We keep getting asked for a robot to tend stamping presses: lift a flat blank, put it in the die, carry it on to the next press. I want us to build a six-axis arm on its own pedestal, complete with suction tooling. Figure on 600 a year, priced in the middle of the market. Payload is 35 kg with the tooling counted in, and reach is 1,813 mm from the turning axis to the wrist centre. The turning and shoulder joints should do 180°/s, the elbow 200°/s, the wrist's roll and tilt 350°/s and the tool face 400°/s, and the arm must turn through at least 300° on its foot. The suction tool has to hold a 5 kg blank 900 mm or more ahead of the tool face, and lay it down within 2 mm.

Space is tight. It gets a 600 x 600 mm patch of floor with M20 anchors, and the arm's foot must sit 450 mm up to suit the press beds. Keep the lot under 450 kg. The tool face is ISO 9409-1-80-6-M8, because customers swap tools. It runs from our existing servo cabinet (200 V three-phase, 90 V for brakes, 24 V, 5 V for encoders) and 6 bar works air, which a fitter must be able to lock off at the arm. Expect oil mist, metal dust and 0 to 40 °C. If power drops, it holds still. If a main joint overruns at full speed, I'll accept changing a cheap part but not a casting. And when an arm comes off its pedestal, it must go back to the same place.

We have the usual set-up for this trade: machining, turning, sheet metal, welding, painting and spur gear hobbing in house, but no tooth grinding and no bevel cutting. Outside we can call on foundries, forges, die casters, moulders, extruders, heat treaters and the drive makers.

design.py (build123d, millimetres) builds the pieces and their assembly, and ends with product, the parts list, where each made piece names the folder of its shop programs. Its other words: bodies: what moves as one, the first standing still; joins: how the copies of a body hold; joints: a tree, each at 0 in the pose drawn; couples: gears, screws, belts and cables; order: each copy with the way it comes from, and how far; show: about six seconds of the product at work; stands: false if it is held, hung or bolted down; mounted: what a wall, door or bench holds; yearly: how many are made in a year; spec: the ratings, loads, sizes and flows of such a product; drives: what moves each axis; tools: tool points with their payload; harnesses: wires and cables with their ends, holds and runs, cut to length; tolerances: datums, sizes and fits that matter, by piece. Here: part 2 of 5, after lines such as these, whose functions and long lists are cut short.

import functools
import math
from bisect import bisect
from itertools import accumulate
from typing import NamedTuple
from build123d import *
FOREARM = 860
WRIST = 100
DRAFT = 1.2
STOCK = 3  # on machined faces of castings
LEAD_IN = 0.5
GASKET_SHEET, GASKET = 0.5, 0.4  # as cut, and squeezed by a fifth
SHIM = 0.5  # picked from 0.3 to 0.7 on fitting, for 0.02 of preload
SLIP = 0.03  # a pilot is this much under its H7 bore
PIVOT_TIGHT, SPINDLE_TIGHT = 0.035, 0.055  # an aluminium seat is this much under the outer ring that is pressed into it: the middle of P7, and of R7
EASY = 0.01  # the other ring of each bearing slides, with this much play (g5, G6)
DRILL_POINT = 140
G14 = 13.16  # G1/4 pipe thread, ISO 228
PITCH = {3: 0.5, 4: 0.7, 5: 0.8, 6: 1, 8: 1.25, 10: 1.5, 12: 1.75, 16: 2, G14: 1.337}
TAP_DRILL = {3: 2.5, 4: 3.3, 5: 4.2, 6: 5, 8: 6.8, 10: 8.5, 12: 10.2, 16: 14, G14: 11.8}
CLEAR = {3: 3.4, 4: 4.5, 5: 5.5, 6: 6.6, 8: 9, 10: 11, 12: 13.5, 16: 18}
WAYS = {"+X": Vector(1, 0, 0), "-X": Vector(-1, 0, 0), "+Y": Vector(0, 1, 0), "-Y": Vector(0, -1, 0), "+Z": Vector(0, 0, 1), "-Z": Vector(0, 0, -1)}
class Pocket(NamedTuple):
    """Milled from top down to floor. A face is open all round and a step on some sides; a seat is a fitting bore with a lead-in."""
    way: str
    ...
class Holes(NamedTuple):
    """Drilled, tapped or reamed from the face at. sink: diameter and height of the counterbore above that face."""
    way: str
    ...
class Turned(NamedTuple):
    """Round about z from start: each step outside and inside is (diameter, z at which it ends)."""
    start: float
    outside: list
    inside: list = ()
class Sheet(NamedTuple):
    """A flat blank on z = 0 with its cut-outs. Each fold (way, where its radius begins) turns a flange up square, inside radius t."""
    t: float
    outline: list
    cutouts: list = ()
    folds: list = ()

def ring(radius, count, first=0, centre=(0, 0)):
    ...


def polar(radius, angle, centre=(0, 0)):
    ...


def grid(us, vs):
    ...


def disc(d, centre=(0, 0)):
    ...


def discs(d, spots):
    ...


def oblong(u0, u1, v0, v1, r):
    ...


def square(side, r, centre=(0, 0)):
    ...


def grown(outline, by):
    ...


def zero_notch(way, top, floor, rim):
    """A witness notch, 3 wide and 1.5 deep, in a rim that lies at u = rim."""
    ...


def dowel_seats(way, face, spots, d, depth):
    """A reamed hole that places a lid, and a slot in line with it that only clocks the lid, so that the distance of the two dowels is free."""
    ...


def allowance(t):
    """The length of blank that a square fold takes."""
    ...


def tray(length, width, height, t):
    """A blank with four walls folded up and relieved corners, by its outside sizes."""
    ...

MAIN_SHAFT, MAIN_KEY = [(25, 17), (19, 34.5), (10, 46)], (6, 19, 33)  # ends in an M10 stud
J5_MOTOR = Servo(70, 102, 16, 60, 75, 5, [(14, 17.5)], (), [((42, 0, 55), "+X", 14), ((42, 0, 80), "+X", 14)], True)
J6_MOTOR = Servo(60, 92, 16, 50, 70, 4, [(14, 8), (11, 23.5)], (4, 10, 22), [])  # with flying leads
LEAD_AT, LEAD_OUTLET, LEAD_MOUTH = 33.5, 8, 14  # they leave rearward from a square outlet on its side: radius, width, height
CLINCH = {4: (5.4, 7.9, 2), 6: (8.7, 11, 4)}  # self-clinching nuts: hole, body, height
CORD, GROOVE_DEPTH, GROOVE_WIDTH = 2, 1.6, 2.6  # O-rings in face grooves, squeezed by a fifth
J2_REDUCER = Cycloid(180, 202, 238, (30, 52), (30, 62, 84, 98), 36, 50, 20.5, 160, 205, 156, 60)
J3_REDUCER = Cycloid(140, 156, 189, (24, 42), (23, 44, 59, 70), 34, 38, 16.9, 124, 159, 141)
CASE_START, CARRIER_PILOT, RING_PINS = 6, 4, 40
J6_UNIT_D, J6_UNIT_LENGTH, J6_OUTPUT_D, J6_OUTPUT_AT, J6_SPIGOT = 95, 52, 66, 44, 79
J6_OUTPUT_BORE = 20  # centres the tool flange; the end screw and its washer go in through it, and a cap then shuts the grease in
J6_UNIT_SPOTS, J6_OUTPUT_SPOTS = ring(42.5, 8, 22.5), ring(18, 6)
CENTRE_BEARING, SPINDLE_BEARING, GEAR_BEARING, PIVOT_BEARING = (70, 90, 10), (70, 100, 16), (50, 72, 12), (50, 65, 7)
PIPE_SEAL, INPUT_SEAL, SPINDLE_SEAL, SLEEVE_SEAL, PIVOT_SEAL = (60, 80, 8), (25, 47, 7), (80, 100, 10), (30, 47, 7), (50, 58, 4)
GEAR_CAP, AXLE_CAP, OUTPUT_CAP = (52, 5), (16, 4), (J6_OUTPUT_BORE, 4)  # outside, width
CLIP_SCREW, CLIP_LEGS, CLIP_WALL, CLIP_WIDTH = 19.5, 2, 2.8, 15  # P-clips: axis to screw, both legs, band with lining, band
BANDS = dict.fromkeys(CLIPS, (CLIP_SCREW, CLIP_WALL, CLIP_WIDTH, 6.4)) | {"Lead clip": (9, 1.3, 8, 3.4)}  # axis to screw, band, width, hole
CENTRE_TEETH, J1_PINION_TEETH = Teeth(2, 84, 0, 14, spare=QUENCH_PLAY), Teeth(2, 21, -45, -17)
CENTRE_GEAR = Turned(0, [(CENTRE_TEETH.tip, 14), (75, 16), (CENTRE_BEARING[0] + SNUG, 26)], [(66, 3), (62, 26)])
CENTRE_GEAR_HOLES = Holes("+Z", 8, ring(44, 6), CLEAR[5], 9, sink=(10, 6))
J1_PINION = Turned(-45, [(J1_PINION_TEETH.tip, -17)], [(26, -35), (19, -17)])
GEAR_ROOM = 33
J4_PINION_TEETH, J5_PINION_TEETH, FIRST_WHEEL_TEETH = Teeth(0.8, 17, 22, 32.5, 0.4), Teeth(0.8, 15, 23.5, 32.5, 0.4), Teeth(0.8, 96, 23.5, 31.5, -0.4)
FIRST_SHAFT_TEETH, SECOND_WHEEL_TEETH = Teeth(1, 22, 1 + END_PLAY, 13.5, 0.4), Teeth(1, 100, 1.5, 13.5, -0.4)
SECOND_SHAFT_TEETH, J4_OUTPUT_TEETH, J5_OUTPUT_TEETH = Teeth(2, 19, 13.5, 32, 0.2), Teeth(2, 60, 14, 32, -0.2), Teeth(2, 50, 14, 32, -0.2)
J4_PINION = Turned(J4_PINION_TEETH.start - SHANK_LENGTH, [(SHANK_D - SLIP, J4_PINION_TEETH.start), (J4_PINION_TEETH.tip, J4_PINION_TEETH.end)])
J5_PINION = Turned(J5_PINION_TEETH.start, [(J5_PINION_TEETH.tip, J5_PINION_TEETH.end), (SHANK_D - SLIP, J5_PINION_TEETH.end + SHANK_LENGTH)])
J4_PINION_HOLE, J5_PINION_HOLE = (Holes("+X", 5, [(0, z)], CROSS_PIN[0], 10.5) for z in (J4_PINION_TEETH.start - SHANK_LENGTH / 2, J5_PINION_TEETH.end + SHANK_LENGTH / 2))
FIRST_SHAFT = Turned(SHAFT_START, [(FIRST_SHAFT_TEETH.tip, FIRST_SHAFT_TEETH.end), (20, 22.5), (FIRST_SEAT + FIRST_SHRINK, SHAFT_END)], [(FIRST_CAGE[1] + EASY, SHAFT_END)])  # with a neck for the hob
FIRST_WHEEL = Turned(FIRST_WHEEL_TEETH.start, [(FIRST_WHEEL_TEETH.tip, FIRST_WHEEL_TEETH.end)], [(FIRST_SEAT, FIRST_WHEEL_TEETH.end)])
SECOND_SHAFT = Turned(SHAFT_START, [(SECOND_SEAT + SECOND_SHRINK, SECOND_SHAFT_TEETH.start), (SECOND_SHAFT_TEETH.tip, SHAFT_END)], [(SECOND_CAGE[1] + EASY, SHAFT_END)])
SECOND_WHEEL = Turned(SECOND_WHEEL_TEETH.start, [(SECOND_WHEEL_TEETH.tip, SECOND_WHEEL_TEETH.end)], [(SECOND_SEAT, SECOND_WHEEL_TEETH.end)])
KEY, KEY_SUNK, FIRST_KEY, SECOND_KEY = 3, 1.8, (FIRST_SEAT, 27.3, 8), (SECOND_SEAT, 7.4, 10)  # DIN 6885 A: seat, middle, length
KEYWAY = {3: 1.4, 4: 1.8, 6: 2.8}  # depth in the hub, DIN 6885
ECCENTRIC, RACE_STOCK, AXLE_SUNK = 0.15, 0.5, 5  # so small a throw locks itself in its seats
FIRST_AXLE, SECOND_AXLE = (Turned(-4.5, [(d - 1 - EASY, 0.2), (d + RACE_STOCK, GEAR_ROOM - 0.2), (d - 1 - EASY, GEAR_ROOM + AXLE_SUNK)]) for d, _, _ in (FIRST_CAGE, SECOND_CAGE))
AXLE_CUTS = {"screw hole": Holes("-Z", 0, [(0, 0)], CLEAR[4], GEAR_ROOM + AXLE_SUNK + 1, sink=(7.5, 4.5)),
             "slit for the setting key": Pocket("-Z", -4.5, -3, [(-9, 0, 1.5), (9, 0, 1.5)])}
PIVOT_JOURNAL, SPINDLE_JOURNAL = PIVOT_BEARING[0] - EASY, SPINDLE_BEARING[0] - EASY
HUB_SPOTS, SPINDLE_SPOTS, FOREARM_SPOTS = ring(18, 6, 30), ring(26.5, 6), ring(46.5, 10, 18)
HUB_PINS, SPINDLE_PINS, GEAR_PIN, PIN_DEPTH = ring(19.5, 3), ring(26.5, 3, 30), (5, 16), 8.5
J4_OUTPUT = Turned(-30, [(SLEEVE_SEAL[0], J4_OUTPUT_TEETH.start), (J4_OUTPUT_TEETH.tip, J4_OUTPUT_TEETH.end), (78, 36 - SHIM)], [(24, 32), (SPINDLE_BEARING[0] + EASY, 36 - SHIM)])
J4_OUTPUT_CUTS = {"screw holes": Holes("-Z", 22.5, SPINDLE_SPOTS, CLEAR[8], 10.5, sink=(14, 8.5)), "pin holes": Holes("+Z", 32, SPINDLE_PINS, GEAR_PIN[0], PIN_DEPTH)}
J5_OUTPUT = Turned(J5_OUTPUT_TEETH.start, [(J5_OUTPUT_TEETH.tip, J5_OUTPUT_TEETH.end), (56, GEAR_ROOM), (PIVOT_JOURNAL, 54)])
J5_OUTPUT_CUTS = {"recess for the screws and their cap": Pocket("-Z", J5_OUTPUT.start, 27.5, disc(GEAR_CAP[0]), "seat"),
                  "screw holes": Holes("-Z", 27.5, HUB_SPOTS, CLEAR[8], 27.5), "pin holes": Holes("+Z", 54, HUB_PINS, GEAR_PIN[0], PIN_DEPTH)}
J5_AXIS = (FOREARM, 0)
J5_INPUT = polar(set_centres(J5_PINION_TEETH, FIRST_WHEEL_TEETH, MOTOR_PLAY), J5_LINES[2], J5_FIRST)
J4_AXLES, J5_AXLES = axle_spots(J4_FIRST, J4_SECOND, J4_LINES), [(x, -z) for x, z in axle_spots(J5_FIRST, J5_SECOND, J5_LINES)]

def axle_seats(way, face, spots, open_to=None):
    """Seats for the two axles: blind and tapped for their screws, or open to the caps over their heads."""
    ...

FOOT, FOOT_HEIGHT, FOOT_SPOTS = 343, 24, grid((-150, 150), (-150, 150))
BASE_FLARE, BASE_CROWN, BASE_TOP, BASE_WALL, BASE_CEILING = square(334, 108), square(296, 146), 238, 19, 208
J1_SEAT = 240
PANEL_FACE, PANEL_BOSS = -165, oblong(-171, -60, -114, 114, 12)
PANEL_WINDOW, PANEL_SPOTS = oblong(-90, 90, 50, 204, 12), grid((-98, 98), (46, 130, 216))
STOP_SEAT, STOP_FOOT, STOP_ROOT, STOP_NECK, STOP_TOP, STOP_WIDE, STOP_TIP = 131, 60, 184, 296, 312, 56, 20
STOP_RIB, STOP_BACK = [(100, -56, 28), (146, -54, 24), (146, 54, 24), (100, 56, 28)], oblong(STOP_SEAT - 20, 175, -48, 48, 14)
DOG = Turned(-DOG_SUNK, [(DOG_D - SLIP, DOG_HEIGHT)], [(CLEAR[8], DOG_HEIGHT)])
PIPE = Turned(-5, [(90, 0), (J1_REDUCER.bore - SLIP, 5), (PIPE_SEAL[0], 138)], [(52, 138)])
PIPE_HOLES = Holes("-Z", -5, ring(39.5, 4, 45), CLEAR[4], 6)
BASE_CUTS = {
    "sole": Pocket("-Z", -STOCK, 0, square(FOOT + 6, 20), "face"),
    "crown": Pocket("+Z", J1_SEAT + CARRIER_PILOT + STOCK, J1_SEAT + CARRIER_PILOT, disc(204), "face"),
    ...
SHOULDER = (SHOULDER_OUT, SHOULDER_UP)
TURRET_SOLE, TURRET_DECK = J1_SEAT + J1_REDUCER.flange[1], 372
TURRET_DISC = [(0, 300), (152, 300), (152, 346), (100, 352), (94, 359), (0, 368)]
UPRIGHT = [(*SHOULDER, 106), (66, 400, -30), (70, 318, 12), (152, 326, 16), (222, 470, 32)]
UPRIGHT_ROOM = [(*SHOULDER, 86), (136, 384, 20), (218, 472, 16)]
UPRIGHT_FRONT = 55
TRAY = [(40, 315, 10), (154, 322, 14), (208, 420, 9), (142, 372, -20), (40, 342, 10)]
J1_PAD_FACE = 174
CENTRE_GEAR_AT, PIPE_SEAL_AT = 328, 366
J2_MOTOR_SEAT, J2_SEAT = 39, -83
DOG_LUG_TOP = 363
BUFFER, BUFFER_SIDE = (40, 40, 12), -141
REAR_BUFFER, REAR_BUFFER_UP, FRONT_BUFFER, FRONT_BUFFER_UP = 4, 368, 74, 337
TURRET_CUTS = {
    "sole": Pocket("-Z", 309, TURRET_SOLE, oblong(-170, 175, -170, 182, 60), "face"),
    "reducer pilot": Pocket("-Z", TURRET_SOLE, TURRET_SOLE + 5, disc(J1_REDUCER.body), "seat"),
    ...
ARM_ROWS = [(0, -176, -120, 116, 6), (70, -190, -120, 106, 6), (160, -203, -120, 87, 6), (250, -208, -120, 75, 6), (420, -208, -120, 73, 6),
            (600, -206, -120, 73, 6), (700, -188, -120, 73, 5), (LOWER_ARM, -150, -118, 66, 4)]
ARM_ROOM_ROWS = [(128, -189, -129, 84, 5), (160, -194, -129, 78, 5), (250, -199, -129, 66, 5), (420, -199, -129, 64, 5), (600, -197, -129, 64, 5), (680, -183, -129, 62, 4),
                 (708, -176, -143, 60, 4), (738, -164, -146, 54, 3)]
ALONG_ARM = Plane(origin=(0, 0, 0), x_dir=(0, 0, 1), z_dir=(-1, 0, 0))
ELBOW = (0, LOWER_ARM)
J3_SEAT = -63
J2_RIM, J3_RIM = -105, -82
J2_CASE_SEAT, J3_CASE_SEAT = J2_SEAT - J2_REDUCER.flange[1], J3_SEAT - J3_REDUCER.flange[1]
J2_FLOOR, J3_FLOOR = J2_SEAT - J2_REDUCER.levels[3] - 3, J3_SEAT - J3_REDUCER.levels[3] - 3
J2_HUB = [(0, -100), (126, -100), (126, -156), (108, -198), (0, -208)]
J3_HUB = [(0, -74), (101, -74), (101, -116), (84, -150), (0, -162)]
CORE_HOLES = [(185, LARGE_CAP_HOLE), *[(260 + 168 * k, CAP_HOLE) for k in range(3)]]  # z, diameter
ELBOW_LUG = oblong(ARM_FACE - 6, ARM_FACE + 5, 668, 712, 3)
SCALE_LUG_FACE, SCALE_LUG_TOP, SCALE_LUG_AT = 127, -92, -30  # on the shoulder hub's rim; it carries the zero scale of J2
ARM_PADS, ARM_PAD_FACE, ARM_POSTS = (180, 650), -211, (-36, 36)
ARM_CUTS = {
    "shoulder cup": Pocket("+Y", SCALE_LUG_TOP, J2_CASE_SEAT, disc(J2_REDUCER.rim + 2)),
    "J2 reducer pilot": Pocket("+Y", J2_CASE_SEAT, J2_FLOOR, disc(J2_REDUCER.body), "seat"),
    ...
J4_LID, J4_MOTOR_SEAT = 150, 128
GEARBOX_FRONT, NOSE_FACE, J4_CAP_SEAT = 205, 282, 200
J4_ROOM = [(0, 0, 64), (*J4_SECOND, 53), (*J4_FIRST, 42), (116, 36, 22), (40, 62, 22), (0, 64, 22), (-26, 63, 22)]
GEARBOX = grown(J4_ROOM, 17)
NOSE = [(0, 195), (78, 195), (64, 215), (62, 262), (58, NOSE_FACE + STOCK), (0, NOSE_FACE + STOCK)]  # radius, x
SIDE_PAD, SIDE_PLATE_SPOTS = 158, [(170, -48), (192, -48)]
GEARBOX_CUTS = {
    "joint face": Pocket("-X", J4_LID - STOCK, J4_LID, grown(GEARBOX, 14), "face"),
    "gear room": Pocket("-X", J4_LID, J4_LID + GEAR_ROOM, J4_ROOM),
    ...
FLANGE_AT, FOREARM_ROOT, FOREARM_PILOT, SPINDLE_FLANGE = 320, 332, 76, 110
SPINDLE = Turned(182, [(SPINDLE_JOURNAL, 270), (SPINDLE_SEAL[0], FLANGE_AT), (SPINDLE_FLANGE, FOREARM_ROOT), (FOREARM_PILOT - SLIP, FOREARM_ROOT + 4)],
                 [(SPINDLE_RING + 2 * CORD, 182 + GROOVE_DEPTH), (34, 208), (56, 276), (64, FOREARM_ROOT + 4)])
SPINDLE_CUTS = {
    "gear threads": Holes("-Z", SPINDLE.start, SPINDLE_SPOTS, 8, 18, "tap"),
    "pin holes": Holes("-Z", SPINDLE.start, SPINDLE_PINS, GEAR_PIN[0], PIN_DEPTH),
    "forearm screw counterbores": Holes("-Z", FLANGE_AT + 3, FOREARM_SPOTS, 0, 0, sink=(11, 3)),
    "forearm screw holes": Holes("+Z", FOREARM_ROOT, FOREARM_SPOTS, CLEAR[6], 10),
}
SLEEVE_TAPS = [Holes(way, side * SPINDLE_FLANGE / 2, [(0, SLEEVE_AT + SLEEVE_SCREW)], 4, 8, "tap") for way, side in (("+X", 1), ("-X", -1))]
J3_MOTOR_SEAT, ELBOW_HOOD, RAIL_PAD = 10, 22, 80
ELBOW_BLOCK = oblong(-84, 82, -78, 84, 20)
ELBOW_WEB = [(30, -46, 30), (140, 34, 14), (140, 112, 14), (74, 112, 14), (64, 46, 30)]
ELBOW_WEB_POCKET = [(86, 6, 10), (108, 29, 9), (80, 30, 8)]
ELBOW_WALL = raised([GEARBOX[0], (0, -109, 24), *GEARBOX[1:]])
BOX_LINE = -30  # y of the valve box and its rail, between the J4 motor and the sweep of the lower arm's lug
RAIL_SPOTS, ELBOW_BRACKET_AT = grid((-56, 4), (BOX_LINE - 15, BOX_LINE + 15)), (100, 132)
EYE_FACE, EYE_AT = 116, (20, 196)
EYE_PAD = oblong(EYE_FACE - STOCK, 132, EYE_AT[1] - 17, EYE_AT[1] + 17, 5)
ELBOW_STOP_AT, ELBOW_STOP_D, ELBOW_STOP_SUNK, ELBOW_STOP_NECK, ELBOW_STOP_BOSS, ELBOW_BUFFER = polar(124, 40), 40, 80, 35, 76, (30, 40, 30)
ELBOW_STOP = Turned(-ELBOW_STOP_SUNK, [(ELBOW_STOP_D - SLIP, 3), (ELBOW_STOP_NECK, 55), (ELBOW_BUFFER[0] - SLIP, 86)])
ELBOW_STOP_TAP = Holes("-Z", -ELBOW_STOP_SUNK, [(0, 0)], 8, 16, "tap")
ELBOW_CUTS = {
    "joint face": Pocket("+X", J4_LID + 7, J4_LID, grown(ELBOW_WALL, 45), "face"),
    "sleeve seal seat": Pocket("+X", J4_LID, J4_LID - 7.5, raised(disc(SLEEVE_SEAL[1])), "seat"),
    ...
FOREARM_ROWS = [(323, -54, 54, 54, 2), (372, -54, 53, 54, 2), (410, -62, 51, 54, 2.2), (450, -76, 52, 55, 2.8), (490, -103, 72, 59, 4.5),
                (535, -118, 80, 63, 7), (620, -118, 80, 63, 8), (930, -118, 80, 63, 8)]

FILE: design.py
NECK_ROWS = [(287, -35, 35, 35, 2), (354, -35, 35, 35, 2), (386, -48, 45, 46, 2), (415, -55, 44, 47, 2.2), (450, -66, 44, 48, 2.7),
             (485, -74, 50, 50, 3.6), (520, -44, 50, 45, 4), (575, -40, 46, 36, 4)]
J5_FLOOR, CABLE_FACE, FORK_GAP, TINE, FORK_ROOT = -66, 61, 49, 63.5, 95
J5_LID = J5_FLOOR - GEAR_ROOM
J5_ROOM = [(575, 0, 38), (650, 0, 52.5), (*J5_AXIS, 52.5), (650, 0, 52.5)]
MOTOR_ROOM = [(555, 0, 42), *square(79, 16, J5_INPUT)[:2]]
GEAR_COVER, COVER_SCREWS = grown(J5_ROOM, 8.5), 57
CABLE_COVER = [(526, 0, 44), (610, 0, 61), (*J5_AXIS, 61), (610, 0, 61)]
# The gear cover carries the axles' outer ends, so it closes metal on metal, on flange sealant; its screws hold it by friction.
GEAR_COVER_SPOTS = [(532.5, 0), *grid((590,), (-46.3, 46.3)), *grid(range(655, 836, 60), (-COVER_SCREWS, COVER_SCREWS)), *[polar(COVER_SCREWS, angle, J5_AXIS) for angle in (-66, -22, 22, 66)]]
GEAR_COVER_DOWELS = [(685, COVER_SCREWS), (805, -COVER_SCREWS)]  # they line up the cover's axle seats
CABLE_COVER_SPOTS = [polar(40, 125, (526, 0)), polar(40, -125, (526, 0)), *grid((558,), (-47.5, 47.5)), *grid(range(610, 851, 48), (-COVER_SCREWS, COVER_SCREWS)),
                     *[polar(COVER_SCREWS, angle, J5_AXIS) for angle in (45, -45)]]
FOREARM_CLIP, TINE_CLIP, HOSE_BLOCK_AT = (572, 0), (675, -36), (825, 0)
GEAR_COVER_TOP, CABLE_COVER_TOP = J5_LID - 8, 84
J5_CAP_SEAT, AXLE_BOSS, AXLE_BOSS_TOP = J5_LID - 5.5, 26, J5_LID - 10
FOREARM_CUTS = {
    "gear side": Pocket("-Y", J5_LID - 5, J5_LID, oblong(455, 930, -67, 67, 20), "face"),
    "gear room": Pocket("-Y", J5_LID, J5_FLOOR, J5_ROOM),
    "gear side pivot seat": Pocket("-Y", J5_FLOOR, J5_FLOOR + GEAR_BEARING[2], disc(GEAR_BEARING[1] - PIVOT_TIGHT, J5_AXIS), "seat"),
    "gear side seal seat": Pocket("-Y", J5_FLOOR + GEAR_BEARING[2], 1 - FORK_GAP, disc(PIVOT_SEAL[1], J5_AXIS), "seat"),
    **axle_seats("-Y", J5_FLOOR, J5_AXLES),
    "motor seat": Pocket("-Y", J5_FLOOR, 4 - FORK_GAP, disc(J5_MOTOR.pilot, J5_INPUT), "seat"),
    "motor screw holes": Holes("-Y", J5_FLOOR + 9, J5_MOTOR.screws(J5_INPUT), CLEAR[5], 12, sink=(11, 9)),
    "gear cover threads": Holes("-Y", J5_LID, GEAR_COVER_SPOTS, 4, 10, "tap"),
    "dowel holes": Holes("-Y", J5_LID, GEAR_COVER_DOWELS, 4, 6, "ream"),
    "post thread": Holes("-Y", J5_FLOOR, [(FOREARM_CLIP[0], CLIP_SCREW)], 6, 23, "tap"),
    "cable side": Pocket("+Y", CABLE_FACE + 5, CABLE_FACE, oblong(455, 930, -67, 67, 20), "face"),
    "motor face": Pocket("+Y", STOCK - FORK_GAP, -FORK_GAP, grown(MOTOR_ROOM, -1.5)),
    "cable side pivot seat": Pocket("+Y", CABLE_FACE, CABLE_FACE - PIVOT_BEARING[2], disc(PIVOT_BEARING[1] - PIVOT_TIGHT, J5_AXIS), "seat"),
    "cable side seal seat": Pocket("+Y", CABLE_FACE - PIVOT_BEARING[2], FORK_GAP - 1, disc(PIVOT_SEAL[1], J5_AXIS), "seat"),
    "equipment threads": Holes("+Y", 44, grid((403,), (-20, 20)), 5, 13, "tap", (10, 7)),  # closed by screws until they are needed
    "cable cover threads": Holes("+Y", CABLE_FACE, CABLE_COVER_SPOTS, 4, 8, "tap"),
    "clip thread": Holes("+Y", CABLE_FACE, [(TINE_CLIP[0], TINE_CLIP[1] - BANDS["Lead clip"][0])], 3, 8, "tap"),
    "zero notch": zero_notch("+Y", CABLE_FACE, FORK_GAP - 0.2, FOREARM + TINE),
    "root face": Pocket("-X", FOREARM_ROOT - 5, FOREARM_ROOT, disc(120), "face"),
    "spindle pilot": Pocket("-X", FOREARM_ROOT, FOREARM_ROOT + 5, disc(FOREARM_PILOT), "seat"),
    "spindle threads": Holes("-X", FOREARM_ROOT, FOREARM_SPOTS, 6, 18, "tap"),
}
GEAR_COVER_CUTS = {
    "joint face": Pocket("+Y", J5_LID + STOCK, J5_LID, grown(GEAR_COVER, 4), "face"),
    **axle_seats("+Y", J5_LID, J5_AXLES, J5_CAP_SEAT - 1),
    "axle cap seats": Holes("-Y", J5_CAP_SEAT, J5_AXLES, 0, 0, sink=(AXLE_CAP[0], 5)),
    **dowel_seats("+Y", J5_LID, GEAR_COVER_DOWELS, 4, 4.5),
    "jacking threads": Holes("+Y", J5_LID, [(x, -z) for x, z in GEAR_COVER_DOWELS], 4, 10, "tap"),
    "screw holes": Holes("-Y", J5_LID - 4, GEAR_COVER_SPOTS, CLEAR[4], 5, sink=(10, 4)),
    "grease ports": Holes("-Y", GEAR_COVER_TOP + 1, [(560, 0), (880, 0)], 8, 10, "tap", (16, 1)),
}
CABLE_COVER_CUTS = {
    "joint face": Pocket("-Y", CABLE_FACE + GASKET - STOCK, CABLE_FACE + GASKET, grown(CABLE_COVER, 4), "face"),
    "screw holes": Holes("+Y", CABLE_FACE + GASKET + 5, CABLE_COVER_SPOTS, CLEAR[4], 6, sink=(9, 18)),
    "hose block face": Pocket("+Y", CABLE_COVER_TOP, CABLE_COVER_TOP - 1, oblong(HOSE_BLOCK_AT[0] - 34, HOSE_BLOCK_AT[0] + 34, -26, 26, 7)),
    "hose block threads": Holes("+Y", CABLE_COVER_TOP - 1, grid((HOSE_BLOCK_AT[0] - 20, HOSE_BLOCK_AT[0] + 20), (0,)), 4, 7, "tap"),
}
CABLE_GASKET = Sheet(GASKET_SHEET, CABLE_COVER, [*discs(4.2, CABLE_COVER_SPOTS), grown(CABLE_COVER, -9.5)])

# ---------------------------------------------------------------- wrist
WRIST_ROWS = [(-85, -38, 38, 38, 4), (-50, -42, 42, 39, 4), (-22, -53, 53, 44, 3.5), (42, -53, 53, 49, 2.6)]
WRIST_SIDE, WRIST_FACE, PIVOT_SEAT = 47, 34, 45
PIVOT_END, PIVOT_BORE, PIVOT_SPOTS, PIVOT_CLIP = 64, 22, ring(19.5, 6, 30), (23.5, -120)  # the clip holds the J6 leads at this radius and angle
PIVOT = Turned(PIVOT_SEAT, [(PIVOT_JOURNAL, CABLE_FACE + SHIM), (54, PIVOT_END)], [(PIVOT_BORE, PIVOT_END)])
PIVOT_CUTS = {
    "screw holes": Holes("+Z", PIVOT_END - 5, PIVOT_SPOTS, CLEAR[5], 15, sink=(9.2, 5)),
    "clip thread": Holes("+Z", PIVOT_END, [polar(PIVOT_CLIP[0] - BANDS["Lead clip"][0], PIVOT_CLIP[1])], 3, 8, "tap"),
}
WRIST_CUTS = {
    "front face": Pocket("+X", WRIST_FACE + 5, WRIST_FACE, square(112, 30), "face"),
    "reducer pilot": Pocket("+X", WRIST_FACE, WRIST_FACE - 2.5, disc(J6_SPIGOT), "seat"),
    "room for the motor's flange": Pocket("+X", WRIST_FACE, WRIST_FACE - J6_MOTOR.flange - 5, square(J6_MOTOR.frame + 6, 12)),
    "slot for the leads": Pocket("+X", WRIST_FACE, 4, oblong(24, LEAD_AT + 6.5, -5, 5, 4.5)),  # their outlet slides along it, up to the way through the pivot
    "reducer threads": Holes("+X", WRIST_FACE, J6_UNIT_SPOTS, 4, 10, "tap"),
    "gear side": Pocket("-Y", -WRIST_SIDE - 7, -WRIST_SIDE, oblong(-48, 42, -44, 44, 10), "face"),
    "gear pilot": Pocket("-Y", -WRIST_SIDE, -PIVOT_SEAT, disc(PIVOT_BEARING[0] + EASY), "seat"),
    "gear threads": Holes("-Y", -PIVOT_SEAT, HUB_SPOTS, 8, 16, "tap"),
    "pin holes": Holes("-Y", -PIVOT_SEAT, HUB_PINS, GEAR_PIN[0], PIN_DEPTH),
    "cable side": Pocket("+Y", WRIST_SIDE + 7, WRIST_SIDE, oblong(-48, 42, -44, 44, 10), "face"),
    "pivot pilot": Pocket("+Y", WRIST_SIDE, PIVOT_SEAT, disc(PIVOT_BEARING[0] + EASY), "seat"),
    "way for the leads": Holes("+Y", PIVOT_SEAT, [(0, 0)], PIVOT_BORE, 14),
    "pivot threads": Holes("+Y", PIVOT_SEAT, PIVOT_SPOTS, 5, 15, "tap"),
}
# Tool face to ISO 9409-1-80-6-M8: six M8 on 80, an 8 H7 dowel hole, a 50 H7 recess 6.5 deep, a 100 h8 rim. Its z = 0 is that face.
TOOL_SPOTS, TOOL_DOWEL, TOOL_RECESS, TOOL_RIM = ring(40, 6, 30), (40, 0), 50, 100
FLANGE_BACK = WRIST_FACE + J6_OUTPUT_AT - WRIST
TOOL_FLANGE = Turned(FLANGE_BACK - 3, [(J6_OUTPUT_BORE - SLIP, FLANGE_BACK), (62, -12), (TOOL_RIM - SLIP, 0)], [(12, -6.5), (TOOL_RECESS, 0)])
TOOL_FLANGE_CUTS = {
    "reducer screw holes": Holes("+Z", -13, J6_OUTPUT_SPOTS, CLEAR[6], 10, sink=(11, 6.5)),
    "zero notch": zero_notch("-Z", -12, -7, TOOL_RIM / 2),
    "tool threads": Holes("+Z", 0, TOOL_SPOTS, 8, 14.5, "tap"),
    "dowel hole": Holes("+Z", 0, [TOOL_DOWEL], 8, 13, "ream"),
}

# ---------------------------------------------------------------- valve box on the elbow, about the middle of its floor
BOX_LENGTH, BOX_WIDTH, BOX_HEIGHT, BOX_SHEET = 250, 164, 154, 2
RAIL_SIZE, RAIL_AT = (200, 50, 25), (-80, BOX_LINE, RAIL_PAD)
BOX_AT = (-100, BOX_LINE, RAIL_PAD + RAIL_SIZE[2])
RAIL_HOLES = Holes("+Z", RAIL_SIZE[2], [(x - RAIL_AT[0], y - RAIL_AT[1]) for x, y in RAIL_SPOTS], CLEAR[6], RAIL_SIZE[2] + 1)
BOX_SPOTS = [(x - BOX_AT[0], y - BOX_AT[1]) for x, y in RAIL_SPOTS]
BOX_INLET, BOX_OUTLET, GROMMET_HOLE = (-45, 56), (-40, 116), 20
BOX_EXHAUST = (-52, 116)  # in the rear wall, in line with the ejector, whose exhaust leaves here through a hose
BOARD_AT, BOARD_POST, BOARD_SPOTS = (-84, -54), 10, grid((-27, 27), (-17, 17))
BOARD_BLANK = Sheet(1.6, oblong(-32, 32, -22, 22, 2), discs(3.2, BOARD_SPOTS))
EJECTOR_AT, EJECTOR_SPOTS = (20, -52), grid((-42, 42), (0,))
BOX_FOLD, BOX_INSIDE = BOX_LENGTH / 2 - 2 * BOX_SHEET, BOX_WIDTH / 2 - BOX_SHEET
BOX_BLANK = BOX_FOLD + allowance(BOX_SHEET) + BOX_HEIGHT - 2 * BOX_SHEET
BOX = Sheet(BOX_SHEET, oblong(-BOX_BLANK, BOX_BLANK, -BOX_INSIDE, BOX_INSIDE, 0.5), [*discs(CLEAR[6], BOX_SPOTS), disc(GROMMET_HOLE, BOX_INLET)], [("+X", BOX_FOLD), ("-X", -BOX_FOLD)])
BOX_SIDE = Sheet(BOX_SHEET, oblong(-BOX_LENGTH / 2, BOX_LENGTH / 2, 0, BOX_HEIGHT, 2 * BOX_SHEET))
LID_SPOTS, LID_SCREW_DOWN = (-50, 50), 13
MOUNTING_PLATE = Sheet(6, oblong(-118, 116, -77, 26, 4), discs(CLEAR[6], BOX_SPOTS))  # also stiffens the floor over the rail
MOUNTING_PLATE_TAPS = {
    "board post threads": Holes("+Z", MOUNTING_PLATE.t, [(BOARD_AT[0] + u, BOARD_AT[1] + v) for u, v in BOARD_SPOTS], 3, 8, "tap"),
    "ejector threads": Holes("+Z", MOUNTING_PLATE.t, [(EJECTOR_AT[0] + u, EJECTOR_AT[1] + v) for u, v in EJECTOR_SPOTS], 4, 8, "tap"),
}
BOX_DECK, LID_NUT_SPOTS = BOX_SHEET + MOUNTING_PLATE.t, grid(LID_SPOTS, (BOX_HEIGHT + BOX_SHEET - LID_SCREW_DOWN,))
BOX_HOLES = {
    "front nut holes": Holes("+X", BOX_LENGTH / 2, LID_NUT_SPOTS, CLINCH[4][0], 3),
    "rear nut holes": Holes("-X", -BOX_LENGTH / 2, LID_NUT_SPOTS, CLINCH[4][0], 3),
    "vacuum outlet": Holes("+X", BOX_LENGTH / 2, [BOX_OUTLET], 14.5, 3),
    "exhaust outlet": Holes("-X", -BOX_LENGTH / 2, [BOX_EXHAUST], 14.5, 3),
}
LID_LENGTH, LID_UP = BOX_LENGTH + 2 * BOX_SHEET + 0.6, BOX_HEIGHT + 2 * BOX_SHEET  # with room for the gasket between the box's edge and the lid
LID_GASKET = Sheet(BOX_SHEET, oblong(1 - BOX_LENGTH / 2, BOX_LENGTH / 2 - 1, 1 - BOX_WIDTH / 2, BOX_WIDTH / 2 - 1, 1),
                   [oblong(11 - BOX_LENGTH / 2, BOX_LENGTH / 2 - 11, 11 - BOX_WIDTH / 2, BOX_WIDTH / 2 - 11, 1)])  # sponge 3 thick, drawn as squeezed
LID = tray(LID_LENGTH, BOX_WIDTH + 2 * BOX_SHEET + 1, 24, BOX_SHEET)
LID_HOLES = {f"{end} screw holes": Holes(way, side * LID_LENGTH / 2, grid(LID_SPOTS, (LID_SCREW_DOWN + BOX_SHEET,)), CLEAR[4], 3) for end, way, side in (("front", "+X", 1), ("rear", "-X", -1))}
ARM_COVER_HALF = 48
ARM_COVER = Sheet(1.5, oblong(-72, 72, ARM_PADS[0] - 14, ARM_PADS[1] + 14, 4), discs(CLEAR[6], grid(ARM_POSTS, ARM_PADS)), [("+X", ARM_COVER_HALF), ("-X", -ARM_COVER_HALF)])

# ---------------------------------------------------------------- boom tooling, along x from the tool face
BOOM_D, BOOM_WALL, BOOM_LENGTH, BOOM_FLANGE_T = 60, 5, 690, 10
# The tube is bonded on a long spigot with epoxy and screwed to it
BOOM_SPIGOT, SPIGOT_SCREWS = BOOM_D - 2 * BOOM_WALL - 0.3, (35, 75)
BOOM_FLANGE = Turned(-6, [(TOOL_RECESS - SLIP, 0), (TOOL_RIM, BOOM_FLANGE_T), (BOOM_SPIGOT, BOOM_FLANGE_T + 90)], [(32, BOOM_FLANGE_T + 90)])
SPIGOT_TAPS = Holes("+X", BOOM_SPIGOT / 2, [(0, BOOM_FLANGE_T + z) for z in SPIGOT_SCREWS], 8, 12, "tap")
BOOM_HOLES = Holes("-X", -BOOM_D / 2, [(0, z) for z in SPIGOT_SCREWS], 8.4, 7)
BOOM_FLANGE_CUTS = {"screw holes": Holes("-Z", 0, TOOL_SPOTS, CLEAR[8], BOOM_FLANGE_T + 1), "dowel hole": Holes("-Z", 0, [TOOL_DOWEL], 8, BOOM_FLANGE_T + 1, "ream")}
BOOM_TAPS = Holes("+Y", BOOM_D / 2, [(0, 250), (0, 480)], 5, 8, "tap")  # for the hose clips
CROSS_AT, CROSS_D, CROSS_LENGTH, TUBE_WALL = 750, 40, 260, 3
BRANCH_D, BRANCH_LENGTH, BRANCH_SIDE, BRANCH_DOWN, BRANCH_BACK = 25, 380, 105, 37, 40
CUPS_AT = (200, 320)  # along each branch from the cross tube
SLIT = 4.5
# The boom clamp and the cross clamps have their origin on the cross tube's axis, the cup holders on the branch's.
BOOM_CLAMP = ((-110, -40, -37), (37, 40, 46))
BOOM_CLAMP_CUTS = {
    "boom bore": Pocket("-X", -110, BOOM_FLANGE_T + BOOM_LENGTH - CROSS_AT, disc(BOOM_D), "seat"),
    "cross bore": Pocket("+Y", 40, -41, disc(CROSS_D), "seat"),
    "boom screw holes": Holes("+Y", 20, grid((-100, -80), (38,)), CLEAR[6], 20, sink=(11, 20)),
    "boom screw threads": Holes("+Y", -SLIT / 2, grid((-100, -80), (38,)), 6, 20, "tap"),
    "relief": Pocket("+Z", 46, 10, disc(36, (-52, 0))),
    "boom slit": Pocket("+Z", 46, 28, oblong(-116, -64, -SLIT / 2, SLIT / 2, 2.1)),
    "cross screw holes": Holes("+Z", 20, grid((28.5,), (-22, 22)), CLEAR[6], 20, sink=(11, 26)),
    "cross screw threads": Holes("+Z", -SLIT / 2, grid((28.5,), (-22, 22)), 6, 20, "tap"),
    "manifold threads": Holes("+Z", 46, grid((-12,), (-30, 30)), 4, 10, "tap"),
    "cross slit": Pocket("+X", 37, 19, oblong(-46, 46, -SLIT / 2, SLIT / 2, 2.1)),
}
CROSS_CLAMP = ((-26, -18, -65), (26, 18, 36))
CROSS_CLAMP_CUTS = {
    "cross bore": Pocket("+Y", 18, -19, disc(CROSS_D), "seat"),
    "branch screw hole": Holes("+Y", 18, [(0, -57)], CLEAR[6], 18),
    "branch screw thread": Holes("+Y", -SLIT / 2, [(0, -57)], 6, 18, "tap"),
    "branch bore": Pocket("+X", 26, -27, disc(BRANCH_D, (0, -BRANCH_DOWN)), "seat"),
    "cross screw hole": Holes("+X", 18, [(0, 28)], CLEAR[6], 18, sink=(11, 8)),
    "cross screw thread": Holes("+X", -SLIT / 2, [(0, 28)], 6, 17, "tap"),
    "cross slit": Pocket("+Z", 36, 19, oblong(-SLIT / 2, SLIT / 2, -24, 24, 2.1)),
    "branch slit": Pocket("-Z", -65, -48, oblong(-32, 32, -SLIT / 2, SLIT / 2, 2.1)),
}
CUP_HOLDER, CUP_PORT = ((-14, -18, -48), (14, 18, 28)), -24
CUP_HOLDER_CUTS = {
    "branch bore": Pocket("-X", -14, 15, disc(BRANCH_D), "seat"),
    "hose port": Holes("-X", -14, [(0, CUP_PORT)], 6, 12, "tap"),
    "screw hole": Holes("+Y", 18, [(0, 20)], CLEAR[6], 18),
    "screw thread": Holes("+Y", -SLIT / 2, [(0, 20)], 6, 18, "tap"),
    "cup port": Holes("-Z", -48, [(0, 0)], G14, 12, "tap"),
    "vacuum passage": Holes("-Z", -34, [(0, 0)], 5, 13),
    "slit": Pocket("+Z", 28, 11, oblong(-20, 20, -SLIT / 2, SLIT / 2, 2.1)),
}
HOSE_BLOCK_SIZE = (60, 40, 20)
HOSE_BLOCK_HOLES = {"screw holes": Holes("+Z", 20, grid((-20, 20), (0,)), CLEAR[4], 21), "clip thread": Holes("+Z", 20, [(0, -10)], 6, 12, "tap")}
RATING_PLATE, RATING_PLATE_AT = Sheet(0.5, oblong(-42, 42, -8, 8, 1)), (-10, 205)
SCALE_PLATE, SCALE_TICKS = Sheet(0.5, oblong(-10, 10, -4, 4, 1)), range(-8, 9, 2)


# ================================================================ modelling helpers
def point(way, at, spot):
    u, v = spot
    return Vector({"X": (at, u, v), "Y": (u, at, v), "Z": (u, v, at)}[way[-1]])


def across(axis, at):
    """The sketch plane square to an axis, in which spots and outlines are given."""
    return {"X": Plane.YZ.offset(at), "Y": Plane.XZ.offset(-at), "Z": Plane.XY.offset(at)}[axis[-1]]


def facing(way, at, spot=(0, 0), x=None):
    """A place on a face, with its z along the way."""
    return Plane(point(way, at, spot), x_dir=WAYS[x or ("+Y" if way[1] == "X" else "+X")], z_dir=WAYS[way]).location


def belt(outline):
    """For each circle of an outline, where the belt runs on to it, its middle, where it runs off, and its radius."""
    normals = []
    for (u0, v0, r0), (u1, v1, r1) in zip(outline, outline[1:] + outline[:1]):
        normals.append(math.degrees(math.atan2(v1 - v0, u1 - u0) - math.acos((r0 - r1) / math.hypot(u1 - u0, v1 - v0))))
    arcs = []
    for (u, v, r), on, off in zip(outline, normals[-1:] + normals[:-1], normals):
        wrap = (off - on) % 360 if r > 0 else -((on - off) % 360)
        arcs.append((*(polar(r, on + share * wrap, (u, v)) for share in (0, 0.5, 1)), r))
    return arcs


def sketch_of(outline, plane=Plane.XY):
    with BuildSketch(plane) as drawn:
        if len(outline) == 1:
            with Locations(outline[0][:2]):
                Circle(outline[0][2])
        else:
            arcs = belt(outline)
            with BuildLine():
                for arc, following in zip(arcs, arcs[1:] + arcs[:1]):
                    ThreePointArc(*arc[:3])
                    Line(arc[2], following[0])
            make_face()
    return drawn.sketch


def prism(axis, outline, start, end, draft=0, edge=0):
    """An outline extruded along an axis, drawn in by the draft, with its far edge rounded."""
    way = WAYS["+" + axis[-1]] * math.copysign(1, end - start)
    face = sketch_of(outline, across(axis, start)).face()
    with BuildPart() as solid:
        extrude(face if face.normal_at().dot(way) > 0 else -face, abs(end - start), taper=draft)
        if edge:
            fillet(solid.faces().sort_by(Axis((0, 0, 0), way))[-1].edges(), edge)
    return solid.part


def spun(profile, place=Location(), corner=0):
    """A profile of (radius, height) revolved about the place's z; corner rounds all but its first two corners and its last."""
    with BuildPart() as solid:
        with BuildSketch(Plane.XZ) as half:
            Polygon(*profile, align=None)
            if corner:
                fillet([v for v in half.vertices() if any(math.dist((v.X, v.Y), p) < 0.01 for p in profile[2:-1])], corner)
        revolve(axis=Axis.Z)
    return place * solid.part


def tube(bore, outside, start, end):
    return spun([(bore / 2, start), (outside / 2, start), (outside / 2, end), (bore / 2, end)])


def roofed(solid, way, at, pull):
    """A solid cut off at a face that lies along the pull: it falls away by the draft on both sides of the parting."""
    for side in (1, -1):
        lean = WAYS[way] + WAYS["+" + pull] * (side * math.tan(math.radians(DRAFT)))
        solid = solid.split(Plane(point(way, at, (0, 0)), z_dir=lean), Keep.BOTTOM)
    return solid

def hole_profile(holes):
    """Half the section of one hole, from its counterbore down to the drill's point."""
    profile = [(0, holes.sink[1]), (holes.sink[0] / 2, holes.sink[1]), (holes.sink[0] / 2, 0)] if holes.sink else [(0, 0)]
    if not holes.d:
        return profile + [(0, 0)]
    drill, reach = pilot_of(holes)
    profile += [(holes.d / 2, 0), (holes.d / 2, -holes.depth)]
    if drill < holes.d:
        profile += [(drill / 2, -holes.depth), (drill / 2, -reach)]
    return profile + [(0, -reach - drill / 2 / math.tan(math.radians(DRILL_POINT / 2)))]


def pilot_of(holes):
    """The drill of a hole, and how deep its full diameter goes."""
    if holes.kind == "tap":
        return TAP_DRILL[holes.d], holes.depth + 2 * PITCH[holes.d]
    return (holes.d - 0.2, holes.depth + 1) if holes.kind == "ream" else (holes.d, holes.depth)


def machine(*cuts):
    """Takes pockets and holes out of the part that is being built. Its faces are tidied once, after the last cut, as that is slow on a casting."""
    for number, cut in enumerate(cuts, 1):
        last = number == len(cuts)
        if isinstance(cut, Holes):
            hole = spun(hole_profile(cut))
            add([facing(cut.way, cut.at, spot) * hole for spot in cut.spots], clean=last, mode=Mode.SUBTRACT)
        elif cut.kind == "seat":
            (u, v, r), depth = cut.outline[0], abs(cut.top - cut.floor)
            add(spun([(0, 0), (r + LEAD_IN, 0), (r, -LEAD_IN), (r, -depth), (0, -depth)], facing(cut.way, cut.top, (u, v))), clean=last, mode=Mode.SUBTRACT)
        else:
            add(prism(cut.way, cut.outline, cut.floor, cut.top), clean=last, mode=Mode.SUBTRACT)


def contour(start, steps, outward):
    """The (radius, z) corners of a turned outside (outward 1) or bore (-1), with a lead-in on each standing edge."""
    points = []
    for k, (d, end) in enumerate(steps):
        r, begin = d / 2, steps[k - 1][1] if k else start
        for z, inward, neighbour in ((begin, 1, k - 1), (end, -1, k + 1)):
            rise = outward * (r - steps[neighbour][0] / 2) if 0 <= neighbour < len(steps) else r
            corner = [(r - outward * LEAD_IN, z), (r, z + inward * LEAD_IN)] if rise > LEAD_IN and end - begin > 2 * LEAD_IN else [(r, z)]
            points += corner[::inward]
    return points


def turn(shape):
    """Adds a turned blank to the part that is being built."""
    bore = contour(shape.start, shape.inside, -1) or [(0, shape.start), (0, shape.outside[-1][1])]
    add(spun(contour(shape.start, shape.outside, 1) + bore[::-1]))


def hob(teeth):
    """Cuts the gaps between involute teeth."""
    pressure, pitch = math.radians(20), teeth.module * teeth.count / 2
    base, root, top = pitch * math.cos(pressure), teeth.root / 2, teeth.tip / 2 + 0.1 * teeth.module
    involute = lambda r: math.tan(a := math.acos(min(base / r, 1))) - a
    gap = (teeth.module * (math.pi / 2 - 2 * teeth.shift * math.tan(pressure)) + teeth.thinning) / (2 * pitch)
    flank = lambda r, side: polar(r, side * math.degrees(gap + involute(r) - involute(pitch)))
    low = max(base, root)
    with BuildSketch() as one:
        with BuildLine():
            for side in (1, -1):
                Spline(*[flank(low + (top - low) * share, side) for share in (0, 0.15, 0.4, 0.7, 1)])
                if root < base:
                    Line(flank(root, side), flank(low, side))
            ThreePointArc(flank(root, 1), (root, 0), flank(root, -1))
            ThreePointArc(flank(top, 1), (top, 0), flank(top, -1))
        make_face()
    gaps = [Pos(0, 0, teeth.start) * Rot(0, 0, (k + 0.5) * 360 / teeth.count) * one.face() for k in range(teeth.count)]
    extrude(gaps, teeth.end - teeth.start, dir=(0, 0, 1), mode=Mode.SUBTRACT)


def keyway(bore, width, start, end):
    with Locations((0, 0, start)):
        Box(bore / 2 + KEYWAY[width], width, end - start, align=(Align.MIN, Align.CENTER, Align.MIN), mode=Mode.SUBTRACT)


def groove(bore, face, centre=(0, 0)):
    """Cuts the groove for an O-ring of that bore into a face square to z."""
    add(Pos(*centre) * tube(bore - 0.2, bore - 0.2 + 2 * GROOVE_WIDTH, face - GROOVE_DEPTH, face + GROOVE_DEPTH), mode=Mode.SUBTRACT)


def fold(sheet):
    """Adds a blank to the part that is being built, with its cut-outs made and its flanges folded up."""
    flat = prism("Z", sheet.outline, 0, sheet.t)
    for cutout in sheet.cutouts:
        flat -= prism("Z", cutout, 0, sheet.t)
    flanges = []
    for way, at in sheet.folds:
        out, start = WAYS[way], point(way, at, (0, 0))
        hinge = Axis(start + (0, 0, 2 * sheet.t), out.cross(WAYS["+Z"]))
        wing = flat.split(Plane(start, z_dir=out), Keep.TOP)
        wing = max(wing if isinstance(wing, list) else wing.solids(), key=lambda solid: solid.volume)
        flat -= wing
        flange = wing.split(Plane(start + out * allowance(sheet.t), z_dir=out), Keep.TOP)
        flanges += [Solid.revolve(wing.faces().sort_by(Axis(start, out))[0], 90, hinge), flange.translate(-out * allowance(sheet.t)).rotate(hinge, 90)]
    for solid in (flat, *flanges):
        add(solid)


def section(x, y0, y1, half, fullness):
    """A smooth outline across X: 2 is an ellipse, 8 nearly square. Its sides lean in from z = 0 by the draft."""
    y, wide, lean, edges = (y0 + y1) / 2, (y1 - y0) / 2, half * math.tan(math.radians(1.5 * DRAFT)), []
    for high in (half, -half):
        turns = [k * math.pi / 400 for k in range(401)]
        rise = [math.sin(t) ** (2 / fullness) if 0 < k < 400 else 0 for k, t in enumerate(turns)]
        fine = [Vector(x, y + (wide - lean * r) * math.copysign(abs(math.cos(t)) ** (2 / fullness), math.cos(t)), high * r) for t, r in zip(turns, rise)]
        run = [0, *accumulate((b - a).length for a, b in zip(fine, fine[1:]))]
        spots = [(bisect(run, s := run[-1] * k / 20) - 1, s) for k in range(1, 20)]
        points = [fine[0], *(fine[i] + (fine[i + 1] - fine[i]) * ((s - run[i]) / (run[i + 1] - run[i])) for i, s in spots), fine[-1]]
        ways = [Vector(0, -lean, way * high).normalized() * (run[-1] / 20) for way in (1, -1)]
        edges.append(Edge.make_spline(points, ways, parameters=list(range(21)), scale=False))
    return Wire(edges)


def flowing(rows, plane=Plane.XY, count=24):
    """A smooth solid along the plane's x through rows (x, y0, y1, half height, fullness), lofted at even steps on curves that never overshoot."""
    steps = [math.hypot(b[0] - a[0], max(abs(v - u) for u, v in zip(a[1:4], b[1:4]))) for a, b in zip(rows, rows[1:])]
    rates = [[(v - u) / h for u, v in zip(a, b)] for a, b, h in zip(rows, rows[1:], steps)]
    slopes = [rates[0], *([2 * p * q / (p + q) if p * q > 0 else 0 for p, q in zip(a, b)] for a, b in zip(rates, rates[1:])), rates[-1]]
    sections = []
    for i in range(count):
        s, k = i * sum(steps) / (count - 1), 0
        while k < len(steps) - 1 and s > steps[k]:
            s, k = s - steps[k], k + 1
        t, h = s / steps[k], steps[k]
        row = [(1 + 2 * t) * (1 - t) ** 2 * a + t * (1 - t) ** 2 * h * p + t * t * (3 - 2 * t) * b + t * t * (t - 1) * h * q
               for a, b, p, q in zip(rows[k], rows[k + 1], slopes[k], slopes[k + 1])]
        sections.append(plane * section(*row))
    return Solid.make_loft(sections)


# ================================================================ castings: the outside with its stock, the cores with their prints, the machined piece
def base_casting():
    with BuildPart() as casting:
        loft([sketch_of(BASE_FLARE, across("Z", FOOT_HEIGHT - 4)), sketch_of(BASE_CROWN, across("Z", BASE_TOP))], ruled=True)
        fillet(casting.edges().group_by(Axis.Z)[-1], 12)
        add(prism("Z", square(FOOT, 20), -STOCK, FOOT_HEIGHT, DRAFT, 3))
        add(prism("Z", PANEL_BOSS, 5, BASE_TOP - 6, DRAFT, 5))
        add(prism("Z", STOP_RIB, 5, BASE_TOP + 2, DRAFT, 4))
        add(prism("Z", disc(198), BASE_TOP - 5, J1_SEAT + CARRIER_PILOT + STOCK, DRAFT))
        fillet(casting.edges(Select.NEW), 4)
    return casting.part


def base_cores():
    with BuildPart() as core:
        loft([sketch_of(grown(BASE_FLARE, 2 - BASE_WALL), across("Z", -STOCK)), sketch_of(grown(BASE_CROWN, 3 - BASE_WALL), across("Z", BASE_CEILING))], ruled=True)
        fillet(core.edges().group_by(Axis.Z)[-1], 12)
        add(prism("Z", STOP_BACK, BASE_TOP, STOP_FOOT - 26, edge=10), mode=Mode.SUBTRACT)  # the wall behind the stop's pocket
        add(prism("Z", grown(BASE_FLARE, 2 - BASE_WALL), -STOCK, -50, 5))
        add(prism("Z", disc(68), BASE_CEILING - 5, 280, 2))
        add(prism("X", PANEL_WINDOW, -60, PANEL_FACE - 10))
        add(prism("Z", oblong(-225, PANEL_FACE + 4, -100, 100, 8), -STOCK, 212, DRAFT).split(across("X", PANEL_FACE - 1.5), Keep.BOTTOM))
    return [core.part]


def make_base():
    with BuildPart() as base:
        add(base_casting())
        add(base_cores(), mode=Mode.SUBTRACT)
        machine(*BASE_CUTS.values())
    return base.part


def turret_casting():
    with BuildPart() as casting:
        add(spun(TURRET_DISC, corner=6))
        add(prism("Y", UPRIGHT, 0, UPRIGHT_FRONT, 6, 9))
        add(prism("Y", UPRIGHT, 0, J2_SEAT + 3, DRAFT, 4))
        add(prism("Y", disc(206, SHOULDER), J2_SEAT + 14, J2_SEAT - CARRIER_PILOT - STOCK, DRAFT))
        add(prism("Y", TRAY, 0, 125, DRAFT, 4))
        add(prism("Y", oblong(-72, 72, 295, 379, 9), 0, J1_PAD_FACE, DRAFT, 3))
        for end in (34, -56):  # deck round the cable pipe
            add(prism("Y", oblong(-90, 56, 320, 378, 8), 0, end, DRAFT, 5))
        for end in (36, -36):  # lug over the dog
            add(prism("Y", oblong(-166, -120, 295, DOG_LUG_TOP, 8), 0, end, DRAFT, 5))
        add(prism("Y", oblong(10, FRONT_BUFFER + 7, 295, 365, 8), 0, BUFFER_SIDE - 22, DRAFT, 2))  # pad for the clip and the front buffer
        add(prism("Y", oblong(48, 104, 320, 368, 8), 0, J2_SEAT + 9, DRAFT, 3))  # ties that pad to the upright
        add(prism("Y", oblong(REAR_BUFFER - 25, REAR_BUFFER + 25, 295, REAR_BUFFER_UP + 6, 8), 0, BUFFER_SIDE - 24, DRAFT, 3))  # rib under the rear buffer
    return roofed(casting.part, "-Z", TURRET_SOLE - 5.5, "Y")


def turret_cores():
    with BuildPart() as shoulder:
        add(prism("Y", UPRIGHT_ROOM, -10, 16, DRAFT, 6))
        add(prism("Y", UPRIGHT_ROOM, -10, -55, DRAFT, 6))
        add(prism("Y", disc(104, SHOULDER), 10, 110, DRAFT))
        add(prism("Y", disc(41, SHOULDER), -50, -130, DRAFT))
    gear_room = spun([(0, 255), (85, 265), (85, CENTRE_GEAR_AT + 13), (0, CENTRE_GEAR_AT + 13)], corner=5)
    return [shoulder.part, gear_room]


def make_turret():
    with BuildPart() as turret:
        add(turret_casting())
        add(turret_cores(), mode=Mode.SUBTRACT)
        machine(*TURRET_CUTS.values())
    return turret.part


def lower_arm_casting():
    with BuildPart() as casting:
        add(flowing(ARM_ROWS, ALONG_ARM))
        add(roofed(spun(J2_HUB, facing("+Y", 0, x="-Z"), 16), "+Y", J2_RIM, "X"))
        fillet(casting.edges(Select.NEW), 10)
        add(prism("X", oblong(J2_RIM - 6, SCALE_LUG_TOP, SCALE_LUG_AT - 18, SCALE_LUG_AT + 18, 4), 100, SCALE_LUG_FACE, DRAFT, 2))
        add(roofed(spun(J3_HUB, facing("+Y", 0, ELBOW, x="+Z"), 14), "+Y", J3_RIM + 5, "X"))
        for end in (6, -36):
            add(prism("X", ELBOW_LUG, 0, end, DRAFT, 2))
        for z in ARM_PADS:
            for end in (46, -46):
                add(prism("X", oblong(ARM_PAD_FACE - 4, -190, z - 14, z + 14, 4), 0, end, DRAFT, 2))
    return casting.part


def lower_arm_cores():
    with BuildPart() as beam:
        add(flowing(ARM_ROOM_ROWS, ALONG_ARM, 56))
        for z, d in CORE_HOLES:
            add(roofed(prism("Y", disc(d - 4, (0, z)), -150, -70), "+Y", -75, "X"))
    cups = []
    for unit, seat, floor, centre in ((J2_REDUCER, J2_CASE_SEAT, J2_FLOOR, (0, 0)), (J3_REDUCER, J3_CASE_SEAT, J3_FLOOR, ELBOW)):
        bore, cup = unit.body / 2 - STOCK, unit.rim / 2 - STOCK
        cups.append(spun([(0, floor + STOCK), (bore, floor + STOCK), (bore, seat + STOCK), (cup, seat + STOCK), (cup, seat + 80), (0, seat + 92)], facing("+Y", 0, centre)))
    return [beam.part, *cups]


def make_lower_arm():
    with BuildPart() as arm:
        add(lower_arm_casting())
        add(lower_arm_cores(), mode=Mode.SUBTRACT)
        machine(*ARM_CUTS.values())
    return arm.part


def elbow_casing_casting():
    web = prism("Y", ELBOW_WEB, 0, J3_SEAT - CARRIER_PILOT - 2, DRAFT, 4) + prism("Y", ELBOW_WEB, 0, 8, DRAFT, 5)
    with BuildPart() as casting:
        add(roofed(roofed(prism("X", square(600, 10), 110, 165), "+X", J4_LID + 6, "Y"), "-X", 122, "Y"))
        add(web)
        fillet(casting.edges(Select.NEW), 10)
        add(prism("X", ELBOW_WALL, 100, 165), mode=Mode.INTERSECT)  # the wall, with the web's blended root
        add(web)
        add(prism("Y", ELBOW_BLOCK, 0, ELBOW_HOOD, DRAFT, 5))
        add(prism("Y", disc(ELBOW_STOP_BOSS, ELBOW_STOP_AT), 0, ELBOW_HOOD, DRAFT, 5))
        add(prism("Y", ELBOW_BLOCK, 0, J3_SEAT - CARRIER_PILOT - STOCK, DRAFT, 6))
        add(prism("Y", ELBOW_WEB_POCKET, J3_SEAT - CARRIER_PILOT - STOCK, -14, 2, 4), mode=Mode.SUBTRACT)
        for end in (EYE_AT[0] + 18, -6):
            add(prism("Y", EYE_PAD, 0, end, DRAFT, 3))
    return casting.part


def elbow_casing_cores():
    with BuildPart() as core:
        add(prism("Y", disc(104), -18, 70, DRAFT))
        add(prism("Y", oblong(-64, 55, -60, 55, 34), -16, -40, DRAFT, 3))
        add(prism("Y", disc(42), -35, -105, DRAFT))
    stop_socket = prism("Y", disc(ELBOW_STOP_D - 4, ELBOW_STOP_AT), J3_SEAT - CARRIER_PILOT + ELBOW_STOP_SUNK - 2, -115, DRAFT / 2)
    return [core.part, stop_socket]


def make_elbow_casing():
    with BuildPart() as casing:
        add(elbow_casing_casting())
        add(elbow_casing_cores(), mode=Mode.SUBTRACT)
        machine(*ELBOW_CUTS.values())
    return casing.part


def gear_housing_casting():
    with BuildPart() as casting:
        add(prism("X", GEARBOX, J4_LID - STOCK, GEARBOX_FRONT, DRAFT, 6))
        add(spun(NOSE, facing("+X", 0), 4))
        fillet(casting.edges(Select.NEW), 10)
        add(prism("X", oblong(-30, 36, 40, 105, 10), J4_LID - STOCK, 234, DRAFT, 7))  # equipment boss
        fillet(casting.edges(Select.NEW), 4)
        add(prism("X", oblong(135, SIDE_PAD + 4, -60, 16, 6), J4_LID - STOCK, GEARBOX_FRONT + 3, DRAFT, 3))
    return casting.part


def gear_housing_cores():
    with BuildPart() as core:
        add(prism("X", grown(J4_ROOM, -2), J4_LID - STOCK, J4_LID + GEAR_ROOM - 2.5, DRAFT, 3))
        add(prism("X", grown(J4_ROOM, -2), J4_LID - STOCK, J4_LID - 40, 5))
        add(prism("X", disc(94), J4_LID, NOSE_FACE + 35, DRAFT))
    return [core.part]


def make_gear_housing():
    with BuildPart() as housing:
        add(gear_housing_casting())
        add(gear_housing_cores(), mode=Mode.SUBTRACT)
        machine(*GEARBOX_CUTS.values())
    return housing.part


def fork_gap():
    """The room in which the wrist tilts, scooped above and below for the tool at the ends of its range."""
    with BuildPart() as gap:
        for side in (1, -1):
            loft([sketch_of(oblong(FOREARM - back, 1000, -half, half, r), across("Z", side * z))
                  for z, back, half, r in ((0, FORK_ROOT, FORK_GAP, 8), (10, FORK_ROOT + 1, FORK_GAP + 0.25, 8), (30, 121, FORK_GAP + 1, 24), (67, 134, FORK_GAP + 3, 36))], ruled=True)
    return gap.part


def forearm_casting():
    with BuildPart() as casting:
        add(flowing(FOREARM_ROWS, count=30))
        add(prism("Y", [(200, 0, 120), (*J5_AXIS, TINE)], -120, 120), mode=Mode.INTERSECT)
        add(fork_gap(), mode=Mode.SUBTRACT)
    sides = roofed(roofed(casting.part, "-Y", J5_LID - 4, "Z"), "+Y", CABLE_FACE + 4, "Z")
    return roofed(sides, "-X", FOREARM_ROOT - 4, "Z")


def forearm_cores():
    with BuildPart() as hollow:
        add(roofed(flowing(NECK_ROWS), "-X", 252, "Z"))
        add(roofed(prism("Y", MOTOR_ROOM, 120, STOCK - FORK_GAP), "+Y", 115, "Z"))
    return [hollow.part, roofed(prism("Y", grown(J5_ROOM, -2.5), -130, J5_FLOOR - 2.5, edge=3), "-Y", -125, "Z")]


def make_forearm():
    with BuildPart() as forearm:
        add(forearm_casting())
        add(forearm_cores(), mode=Mode.SUBTRACT)
        machine(*FOREARM_CUTS.values())
    return forearm.part


def gear_cover_casting():
    with BuildPart() as casting:
        add(prism("Y", GEAR_COVER, J5_LID + STOCK, GEAR_COVER_TOP, 2, 4))
        add([prism("Y", boss, GEAR_COVER_TOP + 1, AXLE_BOSS_TOP, 10, 1) for boss in discs(AXLE_BOSS, J5_AXLES)])
    return casting.part


def make_gear_cover():
    with BuildPart() as cover:
        add(gear_cover_casting())
        machine(*GEAR_COVER_CUTS.values())
    return cover.part


def cable_cover_casting():
    return prism("Y", CABLE_COVER, CABLE_FACE + GASKET - STOCK, CABLE_COVER_TOP, 2, 14)


def cable_cover_cores():
    with BuildPart() as core:
        for end in (CABLE_COVER_TOP - 6, CABLE_FACE - 25):
            add(prism("Y", grown(CABLE_COVER, -10), CABLE_FACE + GASKET - STOCK, end, 4, 6))
    return [core.part]


def make_cable_cover():
    with BuildPart() as cover:
        add(cable_cover_casting())
        add(cable_cover_cores(), mode=Mode.SUBTRACT)
        machine(*CABLE_COVER_CUTS.values())
    return cover.part


def wrist_housing_casting():
    with BuildPart() as casting:
        add(flowing(WRIST_ROWS, count=12))
        Sphere(FORK_ROOT - 2, rotation=(0, 0, 20), mode=Mode.INTERSECT)
    return roofed(roofed(casting.part, "+X", WRIST_FACE + 4, "Z"), "-X", -84, "Z")


def wrist_housing_cores():
    return [roofed(prism("X", square(J6_MOTOR.frame + 4, 14), 130, -77, edge=8), "+X", 125, "Z")]


def make_wrist_housing():
    with BuildPart() as housing:
        add(wrist_housing_casting())
        add(wrist_housing_cores(), mode=Mode.SUBTRACT)
        machine(*WRIST_CUTS.values())
    return housing.part


# ================================================================ turned pieces and gears
def lathe_piece(shape, *cuts, teeth=(), key=0):
    with BuildPart() as piece:
        turn(shape)
        machine(*cuts)
        if key:
            keyway(shape.inside[-1][0], key, shape.start, shape.inside[-1][1])
        for rim in teeth:
            hob(rim)
    return piece.part


def keyseat(seat, at, length):
    straight = (length - KEY) / 2
    return Pocket("+X", seat / 2 + 0.2, seat / 2 - KEY_SUNK, [(0, at - straight, KEY / 2), (0, at + straight, KEY / 2)])


def make_cable_pipe():
    return lathe_piece(PIPE, PIPE_HOLES)


def make_dog():
    return lathe_piece(DOG)


def make_elbow_stop():
    return lathe_piece(ELBOW_STOP, ELBOW_STOP_TAP)


def make_centre_gear():
    return lathe_piece(CENTRE_GEAR, CENTRE_GEAR_HOLES, teeth=[CENTRE_TEETH])


def make_j1_pinion():
    return lathe_piece(J1_PINION, teeth=[J1_PINION_TEETH], key=MAIN_KEY[0])


def make_j4_pinion():
    return lathe_piece(J4_PINION, J4_PINION_HOLE, teeth=[J4_PINION_TEETH])


def make_j5_pinion():
    return lathe_piece(J5_PINION, J5_PINION_HOLE, teeth=[J5_PINION_TEETH])


def make_first_shaft():
    return lathe_piece(FIRST_SHAFT, keyseat(*FIRST_KEY), teeth=[FIRST_SHAFT_TEETH])


def make_first_wheel():
    return lathe_piece(FIRST_WHEEL, teeth=[FIRST_WHEEL_TEETH], key=KEY)


def make_second_wheel():
    return lathe_piece(SECOND_WHEEL, teeth=[SECOND_WHEEL_TEETH], key=KEY)


def make_second_shaft():
    return lathe_piece(SECOND_SHAFT, keyseat(*SECOND_KEY), teeth=[SECOND_SHAFT_TEETH])


def eccentric_axle(shape):
    """Both ends lie on z; the raceway between them is ground off centre, toward +x."""
    (_, start), (blank, end), _ = shape.outside
    with BuildPart() as axle:
        turn(shape)
        add(Pos(ECCENTRIC, 0) * tube(blank - RACE_STOCK - EASY / 2, 2 * blank, start, end), mode=Mode.SUBTRACT)
        machine(*AXLE_CUTS.values())
    return axle.part


def make_first_axle():
    return eccentric_axle(FIRST_AXLE)


def make_second_axle():
    return eccentric_axle(SECOND_AXLE)


def make_j4_output_gear():
    return lathe_piece(J4_OUTPUT, *J4_OUTPUT_CUTS.values(), teeth=[J4_OUTPUT_TEETH])


def make_j5_output_gear():
    return lathe_piece(J5_OUTPUT, *J5_OUTPUT_CUTS.values(), teeth=[J5_OUTPUT_TEETH])


def make_spindle():
    return lathe_piece(SPINDLE, *SPINDLE_CUTS.values(), *SLEEVE_TAPS)
